Hello,

We sell men's jewellery through independent jewellers and want to add an ID link bracelet: a plain name plate for engraving, on a flexible link band with a small clasp. It is a gift that is worn every day. We expect to sell about 20,000 a year. It sits in the middle of our range, so cost matters, but it must feel solid and take a good polish.

It should fit wrists from 160 to 180 mm round, with 10 to 30 mm to spare. The jeweller shortens it at the counter in steps of no more than 8 mm. He has watch-band tools and stock: a 0.8 mm punch and 1.1 mm pins. Please work with those.

The engraver needs a clear face of at least 35 by 10 mm. The bracelet must go under a shirt cuff, so keep it within 14 mm wide and 5.5 mm thick at any point, clasp included. The clasp should take up no more than 12 mm along the band, so that the links look almost unbroken. Total weight should be between 35 and 50 g.

The wearer fastens and opens it himself, without tools. A fingernail must be enough, with no more than about 15 N. It must not come open when it catches on something: we want it to take a straight pull of 100 N, closed, without lasting harm.

It will see sweat, soap, rain and sea water, and it lies on bare skin all day. It must meet the European limit on nickel release.

Regards

---

**What the wrist and the cuff ask for**

The largest wrist needs 190 to 210 mm inside the closed band, and the smallest 170 to 190 mm. A 190 mm band would only just serve both, so I start near 200 mm and let the jeweller take length out, in steps under 8 mm. The 100 N pull runs through every joint, so I check the pins, the plate and the clasp against it. Everything touches skin and salt water, so I use 316L stainless steel throughout, polished where it shows and passivated after manufacture. A plated base metal would wear through at the edges.

**A band that a watch punch can shorten**

A curb chain would be cheap, but shortening it means cutting a link and closing it again, and the punch and pins are no use. One-piece links across the full width would work with pins, but every link would need a milled notch and tongue.

I choose three rows instead: a wide centre row and two narrow side rows, shifted by half a pitch. Each link is a plain length of one section, and the offset makes the notches. The band is 12 mm wide: two 2.5 mm side rows and a 7 mm gap, filled by centre links 6.85 mm wide.

Pins are 3.3 mm apart, so a centre link and the frame after it make a 6.6 mm step. A link is 5.8 mm long and 3 mm high, flat to the skin and domed outside. Its end reaches at most 1.53 mm from its pin. That is less than half the pin spacing, so neighbouring ends pass each other as the band curls.

**Pins that hide, and pins that come out**

Split pins everywhere would let the jeweller shorten anywhere, but 46 pins would show on both flanks. So 38 are hidden. Each is a 1.1 mm pin, 10.8 mm long, with knurled ends pressed into blind holes 1.9 mm deep. It stands on both hole floors and keeps the side rows 10.8 - 2 × 1.9 = 7.0 mm apart. That leaves the centre link 0.15 mm of end play, however hard the press pushes.

The knurls measure 1.15 mm and the centre bores 1.2 mm, so a centre link still slides over a pin that is already seated on one side.

Eight bought split pins, 1.1 by 11.5 mm, do the rest: two hold the plate and three in each band serve for sizing. Two neighbouring split pins release one step. That gives two steps in each band, 26.4 mm in all.

At 100 N a hidden pin in double shear carries 100 / (2 × 0.95 mm²) = 53 MPa. It also bends between the rows, which can stress it more than that.

**A plate that follows the wrist**

A flat plate of this length would hold its ends nearly 5 mm further off the skin than one curved to a 60 mm radius. The plate is 2.5 mm thick and about 49 mm long. A notch at each end takes the first centre link between two drilled ears. Between the notches about 43 mm of face is left, 11.4 mm wide inside the rounded edges.

A pull tries to straighten the curve. The pin line runs 4.5 mm from the plate's middle, so 100 N × 4.5 mm over a 12 × 2.5 mm section gives 36 MPa. A 1 mm sheet would see over 220 MPa and could not hold the pin holes.

**A short clasp, with pull and spring kept apart**

A three-leaf folding clasp keeps the bracelet a ring and opens it by at most two leaf lengths: under 24 mm here, which is tight for many hands. A sprung hook is short enough, but puts its spring in the way of the pull. I want the pull and the spring kept apart.

Each band ends in two longer links with a 1.5 mm bar between them. One bar is the anchor, on which the clasp base swings. The other drops into a groove in the base, 3.7 mm further on. The groove's outer wall leans 30° back over the bar, so a pull seats it deeper. A thin cover, hinged beyond the groove, folds over the bar and shuts it in. The lip carries almost none of the pull.

To fasten it, the wearer passes the open cover up through the window between the catch bar and the last centre link, then folds it back. The end links are 6.4 mm between pin and bar, which leaves a window of 6.4 - 1.25 - 0.75 = 4.4 mm. The cover's folded end is 3.96 mm deep.

**The snap**

The cover is its own spring: half-hard strip, 0.35 mm thick, with a 760 MPa yield. Its end folds back under itself as a nail tab and finishes in a rounded lip, which clicks past a nose on the base. The tab is bent 3° further than it sits when shut. Over the 2.5 mm return this moves the lip in by about 0.13 mm, which takes up play in the hinge and keeps the lip pressed on. The bends have a 0.65 mm inside radius, so the outer skin stretches 0.35 / 1.65 = 21%. Thicker strip would stretch more.

**The base's thin floor**

The catch bar's groove leaves a 1.1 mm floor, and the cover's knuckle needs a fork beside it. Where the fork begins, two legs remain, together 4.25 mm wide and 1.28 mm thick. The pull runs from bar to bar, 1.3 mm above the middle of that section. At 100 N, bending and tension together give about 130 MPa. A thicker floor would lift the whole clasp.

**Making 1.4 million links**

- **Links:** 69 to a bracelet, milled and drilled on flat bar. One section without undercuts suits this, and tumbling rounds the edges. Side links are slit off, with 0.6 mm of skin behind each blind hole. Centre links are turned over and faced to width.
- **Plate:** blanked with undersize notches, curved in a die and ground on the flanks. The notches are then milled to size and the ears drilled, so that the holes line up after bending.
- **Base:** investment-cast, since its section has hooks and hollows. The flanks are ground and the holes drilled in a jig that locates on the nose.
- **Cover:** progressive die, then a multi-slide for the knuckle and tab. All bends run across the strip.
- **Knurled pins and bars:** headed from wire, with pointed ends to lead them in.

**Putting it together**

1. Lay one edge's side, sizing and end links in a jig and press in the knurled pins.
2. Slide on the centre links, then press on the other edge's side and sizing links, leaving off its end link.
3. Fit the sizing split pins, then pin both bands to the plate.
4. Join base and cover with the hinge pin.
5. Press a clasp bar into each lower end link, slide the clasp onto the anchor bar, and press on the two upper end links.

**Check against the brief**

- **Fit: met.** Round the pins it is 47.0 + 75.7 + 82.3 + 3.7 = 209 mm. Inside, 1.2 mm closer to the skin, it is 201 mm: 21 mm to spare on a 180 mm wrist. Fully shortened it is 175 mm, 15 mm to spare on a 160 mm wrist.
- **Steps and tools: met.** Steps are 6.6 mm, with 1.1 mm pins in open 1.2 mm holes.
- **Engraving face: met,** 43 by 11.4 mm, for at least 35 by 10 mm.
- **Width and thickness: met,** 12 mm of 14 mm, and 4.5 mm of 5.5 mm at the nail tab.
- **Clasp length: met,** 10.6 mm of 12 mm.
- **Mass: met,** 43 g, and 43 - 4 × 1.3 = 38 g fully shortened, within 35 to 50 g.
- **100 N pull: to be tested. Staying shut when it catches on something: not met.** The floor's 130 MPa leaves room, but the inner corner between fork and groove is sharper and may come near the casting's yield. It needs a radius, which isn't in the model yet. The clasp bars and all the pins go into the same test, once their bending has been worked out and a wire temper chosen to stand it. Something that catches under the raised nail tab can still open the clasp, since it lifts the tab as a nail does. That misses the brief: the cover needs a second catch, which a nail can free first but a plain lift can't. Its room within the 12 mm and in the 4.4 mm window, where the cover's end leaves only 0.44 mm, and its cost have to be worked out.
- **Fastening by hand and opening by nail, 15 N: to be tested.** I estimate 5 to 7 N to open it as drawn. In 0.4 mm strip the tightest covers could need about 16 N, which is too much. Force goes with the cube of thickness, so in 0.35 mm strip they need 16 × (0.35 / 0.4)³ = 11 N, more when dry, and may still take a slight set. Whether the tightest stay below 15 N when dry must be tested, and so must the snap's life, since daily opening works the bends. The slackest may need only about 3 N, and can't be trusted to stay shut without the second catch.
- **Nickel release: to be tested** on finished bracelets.
- **Sweat, soap and sea water: to be tested** on assembled bands, since salt water trapped round the pins can attack even 316L.
- **Cost: not costed.** Milling the links is the likely main expense; slicing them from a specially drawn profile is the first saving to look at.

Two trade-offs remain. Only four steps come out, so wrists well under 160 mm are not served; that would take more sizing links. End play in the centre row can run from 0.01 to 0.29 mm at the tolerance limits: it never clamps, but some links will feel looser than others. Whether the band still feels solid, and how well it polishes, has to be judged on samples before release.

The clasp modelled below doesn't have the second catch. The bracelet shouldn't go into production until it does.

design.py (build123d, millimetres) builds the pieces and their assembly, and ends with product, the parts list, where each made piece names the folder of its shop programs. Its other words: bodies: what moves as one, the first standing still; joins: how the copies of a body hold; joints: a tree, each at 0 in the pose drawn; stops: copies that meet at the end of a range; order: each copy with the way it comes from, and how far; show: about six seconds of the product at work; bends: pressed aside as the other moves; yearly: how many are made in a year; spec: the ratings, loads, sizes and flows of such a product; tolerances: datums, sizes and fits that matter, by piece.

FILE: design.py
"""Steel ID bracelet: a curved name plate, two three-row link bands and a fold-over clasp."""
from math import atan2, cos, degrees, radians, tan

from build123d import *


STEEL = "stainless steel 316"  # 316L
SPRING_STRIP = {"temper": "half-hard strip, ASTM A666", "yield_mpa": 760}  # the clasp cover's stock

# Band
WIDTH = 12
SIDE_W = 2.5
ROW_GAP = WIDTH - 2 * SIDE_W
END_PLAY = 0.15
CENTRE_W = ROW_GAP - END_PLAY
EDGE_R = 0.15  # tumbled and polished edges

# Links: x along the band, y outward, pins on y = 0
LINK_SPAN, END_SPAN = 3.3, 6.4  # pin to pin
OVERHANG = 1.25  # pin to the end of a link or of the plate
LINK_H, PIN_H = 3, 1.2  # crown and pins, above the wrist side
LINK_SHOULDER, END_SHOULDER = 1.3, 1.8  # where the dome starts
SHOULDER_R, FOOT_R = 1.3, 0.5
BOTH_ENDS, UPPER_END = [-1, 1], [1]  # of a link or pin
LEFT_HAND, RIGHT_HAND = [1], [-1]  # the end that is drilled through

# Standard 1.1 watch-band pins and their holes
PIN_D, BORE = 1.1, 1.2
BLIND_D, BLIND_DEPTH = 1.05, 1.9  # flat-bottomed
PIN_L = ROW_GAP + 2 * BLIND_DEPTH  # pressed home on both floors, it keeps the side rows apart
POINT_L, POINT_DROP = 0.3, 0.15
KNURL_L, KNURL_GRIP = 1.8, 0.1  # a straight knurl, its crests so much larger than the hole
SPLIT_L, SPLIT_SLIT, SPLIT_END_R = 11.5, 0.15, 0.3
SPLIT_HEAD_D, SPLIT_HEAD_L = 1.35, 2  # the sprung end when free

# ID plate
PLATE_T = 2.5
PLATE_R = 60  # wrist side
PLATE_MID_R = PLATE_R + PLATE_T / 2
PLATE_PIN_ANGLE = 22  # from the middle to each pin
PLATE_END_ANGLE = PLATE_PIN_ANGLE + degrees(OVERHANG / PLATE_MID_R)
NOTCH_DEPTH = 3.5
PLATE_EDGE_R = 0.3

# Clasp bars, one as anchor and one as catch: the end links are pressed onto their knurled ends, up to the shoulders
BAR_D, BAR_BORE, BAR_END_L = 1.5, 1.6, 2.4
BAR_L = ROW_GAP + 2 * BAR_END_L

# Clasp base: x from the anchor bar along its wrist side, y outward
ANCHOR_H, HEEL_R = 1.5, 0.5  # the anchor bar above the wrist side, and the rounded end beside it
HINGE_X, FORK_W, FORK_DEPTH = 5.7, 2.6, 1.5  # the gap between the lugs, and its depth from the hinge pin
HINGE_Y, LUG_R, HINGE_HOLE = 0.4, 1.25, 1.25
HINGE_PIN_D, HINGE_PIN_L = 1.2, 6.5
GROOVE_X, GROOVE_R, FLOOR_T = 3.7, BAR_BORE / 2, 1.1  # the catch bar's seat
GROOVE_Y = FLOOR_T + GROOVE_R - ANCHOR_H
HOOK_ANGLE, RAMP_ANGLE = 30, 45  # both walls lean toward the anchor, so a pull seats the bar
HOOK_Y, HOOK_R = 1.2, 0.2  # the hook's tip, just under the shut cover

# Clasp cover, its own spring: its lip is sprung 0.12 when shut and 0.32 over the nose, with about 5 N at the tab
COVER_W, COVER_L = 6.5, 8.5
COVER_SLOPE = 11  # when shut: the nail tab stands above the end links
COVER_T = 0.35  # at 0.4 the tightest covers could take 16 N to open
CURL_R = 0.65  # inside all bends
CURL_ANGLE, CURL_TAIL = 270, 0.5  # the knuckle, which runs on the hinge pin
NECK_W = 2.3  # swings freely between the as-cast faces of the lugs
NECK_L, NECK_R = 2.3, 1.5  # the neck flares into the leaf as it leaves the lugs
TAB_ANGLE, TAB_RETURN = 140, 2.5  # the nail tab is a fold, and so thicker than a flat one
TAB_FREE = 3  # degrees past where it sits: takes up the knuckle's play and presses
LIP_ANGLE = 55  # its round leads the snap in and out
NOSE_R, LEAD_ANGLE, UNDERCUT_ANGLE = 0.3, 20, 65  # the nose's crest, and its faces above and below
# Centres from the hinge, with the cover shut: the nose bears where the lip's round begins
TAB = Vector(-COVER_L, 0).rotate(Axis.Z, -COVER_SLOPE)
NOSE = TAB + Vector(-TAB_RETURN, CURL_R - NOSE_R).rotate(Axis.Z, TAB_ANGLE - COVER_SLOPE)
COVER_OPEN = 144.5  # until it lies on the next centre link
PULL = 100  # newtons that the shut bracelet holds

BENDS = {"left": [13, 1, -12, 17, 3, 20, 6, 9, 5, 16, 12, 4, 22, 0, -11, 12, 16, 14, 2, 3, 0, -2],
         "right": [11, -7, 0, 11, 13, 3, 15, 10, 10, 10, 14, 10, 4, 8, 7, 5, 5, 9, 3, 5, 0, -1, 8, 6]}
PLATE_RANGE, LINK_RANGE, ANCHOR_RANGE = [-105, 120], [-115, 120], [-155, 145]  # one hinge bent, its neighbours straight
SIZING_FRAMES = 3  # in each band, next to its end links; their three split pins free two units of 6.6


def link_section(span, shoulder):
    """Flat toward the wrist and domed outside."""
    x, y = span / 2 + OVERHANG, shoulder - PIN_H
    with BuildSketch() as profile:
        with BuildLine():
            Polyline((-x, y), (-x, -PIN_H), (x, -PIN_H), (x, y))
            ThreePointArc((x, y), (0, LINK_H - PIN_H), (-x, y))
        make_face()
        fillet(profile.vertices().group_by(Axis.Y)[-1], SHOULDER_R)
        fillet(profile.vertices().group_by(Axis.Y)[0], FOOT_R)
    return profile.sketch


def link(span, shoulder, width, through=()):
    """A link that stands on its inner flank. Each end has a through bore or a blind hole."""
    profile = link_section(span, shoulder)
    with BuildPart() as body:
        extrude(profile, width)
        fillet(body.edges().filter_by(Plane.XY), EDGE_R)
        for end in BOTH_ENDS:
            with Locations(Pos(end * span / 2, 0) * Rot(X=180)):
                if end in through:
                    Hole(BORE / 2)
                else:
                    Hole(BLIND_D / 2, BLIND_DEPTH)
    return body.part


def make_centre_link():
    return link(LINK_SPAN, LINK_SHOULDER, CENTRE_W, BOTH_ENDS)


def make_side_link():
    return link(LINK_SPAN, LINK_SHOULDER, SIDE_W)


def make_left_sizing_link():
    return link(LINK_SPAN, LINK_SHOULDER, SIDE_W, LEFT_HAND)


def make_right_sizing_link():
    return link(LINK_SPAN, LINK_SHOULDER, SIDE_W, RIGHT_HAND)


def make_left_end_link():
    return link(END_SPAN, END_SHOULDER, SIDE_W, LEFT_HAND)


def make_right_end_link():
    return link(END_SPAN, END_SHOULDER, SIDE_W, RIGHT_HAND)


def plate_pin(side):
    """The place of a pin in the plate: x runs on along the band, y outward."""
    left = Pos(0, PLATE_MID_R) * Rot(Z=180 - PLATE_PIN_ANGLE) * Pos(0, PLATE_MID_R)
    return left if side == "left" else Rot(Y=180) * left


def make_id_plate():
    with BuildPart() as plate:
        with BuildSketch():
            with BuildLine():
                CenterArc((0, PLATE_MID_R), PLATE_MID_R, 270 - PLATE_END_ANGLE, 2 * PLATE_END_ANGLE)
            trace(line_width=PLATE_T)
        extrude(amount=WIDTH / 2, both=True)
        fillet(plate.edges(), PLATE_EDGE_R)
        with Locations(plate_pin("left"), plate_pin("right")):
            with Locations((OVERHANG, 0)):
                Box(2 * NOTCH_DEPTH, 2 * PLATE_T, ROW_GAP, mode=Mode.SUBTRACT)
            Hole(BORE / 2)
    return plate.part


def pin_outline(d, length, hole, knurl_l, knurled, grip):
    """(r, z) round a pointed pin, whose knurled ends are larger than their hole by grip."""
    halves, z = [], length / 2
    for end in BOTH_ENDS:
        r = (hole + grip) / 2 if end in knurled else d / 2
        shoulder = [(d / 2, z - knurl_l), (r, z - knurl_l)] if end in knurled else []
        halves.append([(u, end * v) for u, v in (*shoulder, (r, z - POINT_L), (hole / 2 - POINT_DROP, z), (0, z))])
    return halves[0][::-1] + halves[1]


def knurled_pin(d, length, hole, knurl_l, knurled):
    with BuildPart() as pin:
        with BuildSketch(Plane.XZ):
            Polygon(*pin_outline(d, length, hole, knurl_l, knurled, KNURL_GRIP), align=None)  # plain at the crests
        revolve()
    return pin.part


def make_knurled_pin():
    return knurled_pin(PIN_D, PIN_L, BLIND_D, KNURL_L, BOTH_ENDS)


def make_clasp_bar():
    return knurled_pin(BAR_D, BAR_L, BORE, BAR_END_L, BOTH_ENDS)


def make_hinge_pin():
    """Only the end that goes in last is knurled."""
    return knurled_pin(HINGE_PIN_D, HINGE_PIN_L, HINGE_HOLE, KNURL_L, UPPER_END)


def make_split_pin():
    """Bought: half-round wire folded double, the sprung end up."""
    with BuildPart() as pin:
        Cylinder(PIN_D / 2, SPLIT_L)
        with Locations((0, 0, (SPLIT_L - SPLIT_HEAD_L) / 2)):
            Cylinder(SPLIT_HEAD_D / 2, SPLIT_HEAD_L)  # the two legs bow apart here
        rims = pin.edges().sort_by(Axis.Z)
        fillet([rims.first, rims.last], SPLIT_END_R)
        with Locations((0, 0, PIN_D / 2)):
            Box(SPLIT_SLIT, 2 * PIN_D, SPLIT_L, mode=Mode.SUBTRACT)
    return pin.part


def base_section():
    """Lugs at the hinge, a sloping seat for the shut cover, the nose for its lip, and the catch bar's groove."""
    end, slope = HINGE_X + LUG_R, radians(COVER_SLOPE)
    seat_y = HINGE_Y + CURL_R / cos(slope) + (HINGE_X - GROOVE_X) * tan(slope)
    with BuildSketch() as profile:
        with BuildLine():
            seat = PolarLine((GROOVE_X, seat_y), COVER_L, 180 - COVER_SLOPE, mode=Mode.PRIVATE)
            nose = CenterArc(NOSE + (HINGE_X, HINGE_Y), NOSE_R, 180 - LEAD_ANGLE, LEAD_ANGLE + UNDERCUT_ANGLE)
            lead = IntersectingLine(nose @ 0, -(nose % 0), seat)
            hollow = JernArc(nose @ 1, nose % 1, HEEL_R, -UNDERCUT_ANGLE)
            heel, tip = ((hollow @ 1).X, -ANCHOR_H), (GROOVE_X, HOOK_Y)
            Polyline(hollow @ 1, heel, (end, -ANCHOR_H), (end, HINGE_Y), (HINGE_X, HOOK_Y), tip, seat @ 0, lead @ 1)
        make_face()
        fillet(profile.vertices().sort_by_distance((end, -ANCHOR_H)).first, LUG_R)
        with Locations((HINGE_X, HINGE_Y)):
            Circle(LUG_R)
        with BuildLine():
            bed = CenterArc((GROOVE_X, GROOVE_Y), GROOVE_R, 180 + RAMP_ANGLE, 180 - RAMP_ANGLE + HOOK_ANGLE)
            ramp = PolarLine(bed @ 0, 2 * LINK_H, 90 + RAMP_ANGLE)
            hook = PolarLine(bed @ 1, 2 * LINK_H, 90 + HOOK_ANGLE)
            Line(ramp @ 1, hook @ 1)
        make_face(mode=Mode.SUBTRACT)
        for corner, r in ((tip, HOOK_R), (ramp @ 0.5, HEEL_R), (lead @ 1, HEEL_R), (heel, HEEL_R)):
            fillet(profile.vertices().sort_by_distance(corner).first, r)
    return profile.sketch


def fork_section(end):
    """The room between the lugs, out to x = end. The groove's floor runs out level into it."""
    x, floor = HINGE_X - FORK_DEPTH, GROOVE_Y - GROOVE_R
    with BuildSketch() as room:
        Polygon((x, -LINK_H), (end, -LINK_H), (end, LINK_H), (GROOVE_X, LINK_H), (GROOVE_X, floor), (x, floor), align=None)
    return room.sketch


def make_clasp_base():
    profile, fork = base_section(), fork_section(HINGE_X + 2 * LUG_R)
    with BuildPart() as base:
        extrude(profile, CENTRE_W / 2, both=True)
        fillet(base.edges().filter_by(Plane.XY), EDGE_R)
        extrude(fork, FORK_W / 2, both=True, mode=Mode.SUBTRACT)
        Hole(BAR_BORE / 2)
        with Locations((HINGE_X, HINGE_Y)):
            Hole(HINGE_HOLE / 2)
    return base.part


def make_clasp_cover():
    """From the knuckle at the origin: the leaf, the nail tab folded under it, and the snap lip."""
    r = CURL_R + COVER_T / 2
    with BuildPart() as cover:
        with BuildSketch():
            with BuildLine():
                leaf = Line((0, r), (-COVER_L, r))
                knuckle = JernArc(leaf @ 0, (1, 0), r, -CURL_ANGLE)
                PolarLine(knuckle @ 1, CURL_TAIL, direction=knuckle % 1)
                tab = JernArc(leaf @ 1, (-1, 0), r, TAB_ANGLE)
                back = PolarLine(tab @ 1, TAB_RETURN, direction=tab % 1)
                JernArc(back @ 1, back % 1, r, -LIP_ANGLE)
            trace(line_width=COVER_T)
        extrude(amount=COVER_W / 2, both=True)
        with BuildSketch(Plane.XZ):
            with GridLocations(0, NECK_W + COVER_W, 1, 2):
                RectangleRounded(2 * NECK_L, COVER_W, NECK_R)
        extrude(amount=LINK_H, both=True, mode=Mode.SUBTRACT)
    return cover.part


# Layout: the place of every copy, and the bodies, joins, hinges and steps of assembly that go with it
PLATE_AT = Pos(0, -25, WIDTH / 2)
places, joins, joints = {}, [], []
bodies, order = {"plate": ["ID plate-1"]}, [{"put": ["ID plate-1"]}]
STRAIGHT = {}  # the turn of each hinge that lays the band out straight


def put(piece, place, body):
    """Places one more copy, and gives its name."""
    places.setdefault(piece, []).append(place)
    name = f"{piece}-{len(places[piece])}"
    bodies.setdefault(body, []).append(name)
    return name


def put_split_pin(at, body, gripped):
    pin = put("Split pin", Location(Plane(at.position, at.x_axis.direction)), body)
    joins.append([pin, gripped, "press"])  # its legs spring in the upper hole, and a punch takes it out again
    return pin


def hinge(on, moves, at, limits, **more):
    joints.append({"name": moves, "type": "hinge", "on": on, "moves": moves, "at": list(at.position),
                   "axis": list(-at.z_axis.direction), "range": limits, **more})


def step(*copies, way=(0, 0, 1)):
    return {"put": list(copies), "from": list(way), "travel": WIDTH + 1}


def lay_band(side):
    """Centre links and side frames in turn. Gives the end frame's body, clasp bar, the bar's place and upper link."""
    start = at = PLATE_AT * plate_pin(side)
    last, count = "plate", len(BENDS[side]) // 2
    first_pin = put_split_pin(start, "plate", "ID plate-1")
    layers = {"lower": [], "knurled": [], "centre": [], "upper": [], "split": []}
    for k, bend in enumerate(BENDS[side]):
        n, is_frame = k // 2 + 1, k % 2 == 1
        body = f"{side} {'frame' if is_frame else 'centre'} {n}"
        hinge(last, body, at, [limit - bend for limit in (LINK_RANGE if k else PLATE_RANGE)], limp=True)
        STRAIGHT[body] = -bend
        span = END_SPAN if is_frame and n == count else LINK_SPAN
        near = at * Rot(Z=-bend)
        middle, at, last = near * Pos(span / 2, 0), near * Pos(span, 0), body
        if not is_frame:
            layers["centre"].append(put("Centre link", middle * Pos(Z=-CENTRE_W / 2), body))
            continue
        fixed, kind = n < count - SIZING_FRAMES, "end link" if n == count else "sizing link"
        pair = [put("Side link" if fixed else f"{hand} {kind}", middle * Rot(Y=turn) * Pos(Z=ROW_GAP / 2), body)
                for hand, turn in (("Left", 0), ("Right", 180))]
        upper, lower = pair if side == "left" else reversed(pair)
        pins = [put("Knurled pin", place, body) for place in ([near, at] if fixed else [near])]
        joins.extend([pin, copy, "press"] for pin in pins for copy in pair)
        layers["lower"].append(lower)
        layers["knurled"].extend(pins)
        if n < count:
            layers["upper"].append(upper)
            if not fixed:
                layers["split"].append(put_split_pin(at, body, upper))
    bar = put("Clasp bar", at, last)
    joins.extend([bar, copy, "press"] for copy in pair)
    # A jig holds the loose links in a straight row while the band is pressed
    order.append({"group": f"{side} band", "steps": [step(*layer) for layer in layers.values()]})
    order.extend([step(f"@{side} band", way=start.x_axis.direction), step(first_pin)])
    return last, bar, at, upper


left_end, anchor_bar, anchor_at, anchor_link = lay_band("left")
_, catch_bar, catch_at, catch_link = lay_band("right")

# The base hangs on the anchor bar; the catch bar pulls in its groove, shut in by the cover
PULL_WAY = (catch_at.position - anchor_at.position).normalized()
BASE_AT = Location(Plane(anchor_at.position, PULL_WAY)) * Rot(Z=-degrees(atan2(GROOVE_Y, GROOVE_X)))
HINGE_AT = BASE_AT * Pos(HINGE_X, HINGE_Y)
OUTWARD = BASE_AT.y_axis.direction
SNAP = ["Clasp cover-1", "Clasp base-1"]
bodies.update(clasp=["Clasp base-1", "Hinge pin-1"], cover=["Clasp cover-1"])
joins.append(["Hinge pin-1", "Clasp base-1", "press"])
# The catch bar is only hooked in, so the two bands are open chains that the shut cover ties into a ring
hinge(left_end, "clasp", BASE_AT, ANCHOR_RANGE, limp=True, after={"cover": COVER_OPEN})
hinge("clasp", "cover", HINGE_AT, [0, COVER_OPEN], holds_by=SNAP)
order.append({"group": "clasp", "steps": [step("Clasp base-1"), step("Clasp cover-1", way=OUTWARD), step("Hinge pin-1")]})
order.extend([step(anchor_bar, catch_bar), step("@clasp"), step(anchor_link, catch_link)])

UNSEATED = {"right centre 1": 2.5, "right centre 8": -4.5}  # the catch bar backs out of its groove
UNHOOKED = {"right centre 1": 7, "right centre 8": -26}  # and is lifted off the open cover

if __name__ == "__main__":
    def copies(name, piece):
        return [place * piece for place in places[name]]

    assembly = Compound(children=[
        PLATE_AT * make_id_plate(),  # ID plate-1
        *copies("Centre link", make_centre_link()),  # Centre link
        *copies("Side link", make_side_link()),  # Side link
        *copies("Left sizing link", make_left_sizing_link()),  # Left sizing link
        *copies("Right sizing link", make_right_sizing_link()),  # Right sizing link
        *copies("Left end link", make_left_end_link()),  # Left end link
        *copies("Right end link", make_right_end_link()),  # Right end link
        *copies("Knurled pin", make_knurled_pin()),  # Knurled pin
        *copies("Split pin", make_split_pin()),  # Split pin
        *copies("Clasp bar", make_clasp_bar()),  # Clasp bar
        BASE_AT * make_clasp_base(),  # Clasp base-1
        HINGE_AT * Rot(Z=-COVER_SLOPE) * make_clasp_cover(),  # Clasp cover-1
        HINGE_AT * make_hinge_pin(),  # Hinge pin-1
    ])

POLISHED = ["ID plate", "Centre link", "Side link", "Left sizing link", "Right sizing link", "Left end link",
            "Right end link", "Clasp base", "Clasp cover"]
BARE = "stainless steel"
FINISHES = dict.fromkeys(POLISHED, f"polished {BARE}") | dict.fromkeys(["Knurled pin", "Clasp bar", "Hinge pin"], BARE)


def seat_tolerances(span, through=()):
    """The knurl's grip, and the depth that sets the end play."""
    seats = [end * span / 2 for end in BOTH_ENDS if end not in through]
    return {"datums": [[0, 0, 0]], "features": [{"at": [x, 0, BLIND_DEPTH / 2], "size": "H10"} for x in seats]
            + [{"at": [x, BLIND_D / 4, BLIND_DEPTH], "place": 0.02} for x in seats]}


RETURN_FACE = Vector(-TAB_RETURN / 2, CURL_R).rotate(Axis.Z, TAB_ANGLE) - (COVER_L, 0)  # on the cover, next to the lip
TOLERANCES = {
    "Side link": seat_tolerances(LINK_SPAN),
    "Left sizing link": seat_tolerances(LINK_SPAN, LEFT_HAND), "Right sizing link": seat_tolerances(LINK_SPAN, RIGHT_HAND),
    "Left end link": seat_tolerances(END_SPAN, LEFT_HAND), "Right end link": seat_tolerances(END_SPAN, RIGHT_HAND),
    "Centre link": {"datums": [[0, 0, 0]], "features": [{"at": [0, 0, CENTRE_W], "place": 0.03}]},
    "Knurled pin": {"datums": [[0, PIN_D / 4, -PIN_L / 2]], "features": [{"at": [0, PIN_D / 4, PIN_L / 2], "place": 0.07}]},
    # The snap's two spans: from the nose to the hinge pin, and from the knuckle to the lip
    "Clasp base": {"datums": [[0, PIN_H, CENTRE_W / 2], list(NOSE + (HINGE_X - NOSE_R, HINGE_Y)), [0, -ANCHOR_H, 0]],
                   "features": [{"at": [HINGE_X, HINGE_Y, end * FORK_W], "size": "H10", "position": 0.06} for end in BOTH_ENDS]},
    "Clasp cover": {"datums": [[CURL_R, 0, 0], [-COVER_L / 2, CURL_R, 0]],
                    "features": [{"at": list(RETURN_FACE), "place": 0.05}]},
}

product = {
    "name": "ID link bracelet",
    "yearly": 20000,
    "pieces": {**{name: {"folder": name.lower().replace(" ", "_"), "material": STEEL, "finish": finish}
                  for name, finish in FINISHES.items()},
               "Split pin": {"bought": f"watch-band split spring pin {PIN_D} x {SPLIT_L}", "material": STEEL, "finish": BARE}},
    "bodies": bodies,
    "joins": joins,
    "joints": joints,
    "stops": [{"joint": "cover", "at": 0, "between": SNAP},
              {"joint": "cover", "at": COVER_OPEN, "between": ["Clasp cover-1", f"Centre link-{len(places['Centre link'])}"]}],
    "bends": [SNAP],
    "order": order,
    "tolerances": TOLERANCES,
    "show": [{"move": {"cover": 95}, "seconds": 0.8},
             {"move": UNSEATED, "seconds": 0.3},
             {"move": UNHOOKED, "seconds": 0.5},
             {"move": STRAIGHT, "seconds": 1.4},
             {"move": dict.fromkeys(STRAIGHT, 0) | UNHOOKED, "seconds": 1.4},
             {"move": UNSEATED, "seconds": 0.5},
             {"move": dict.fromkeys(UNSEATED, 0), "seconds": 0.3},
             {"move": {"cover": 0}, "seconds": 0.8}],
    "spec": {"size": [None, None, WIDTH], "grams": 43, "drop_mm": 1500,
             "use": "held, outdoor, wet, salt",  # worn on the wrist, in sweat and washing water
             "loads": [{"on": copy, "newtons": PULL, "way": list(way), "at": list(catch_at.position)}
                       for copy, way in (("Clasp base-1", PULL_WAY), (catch_bar, -PULL_WAY))]},
}
product["pieces"]["Clasp cover"].update(SPRING_STRIP, flexible=True)
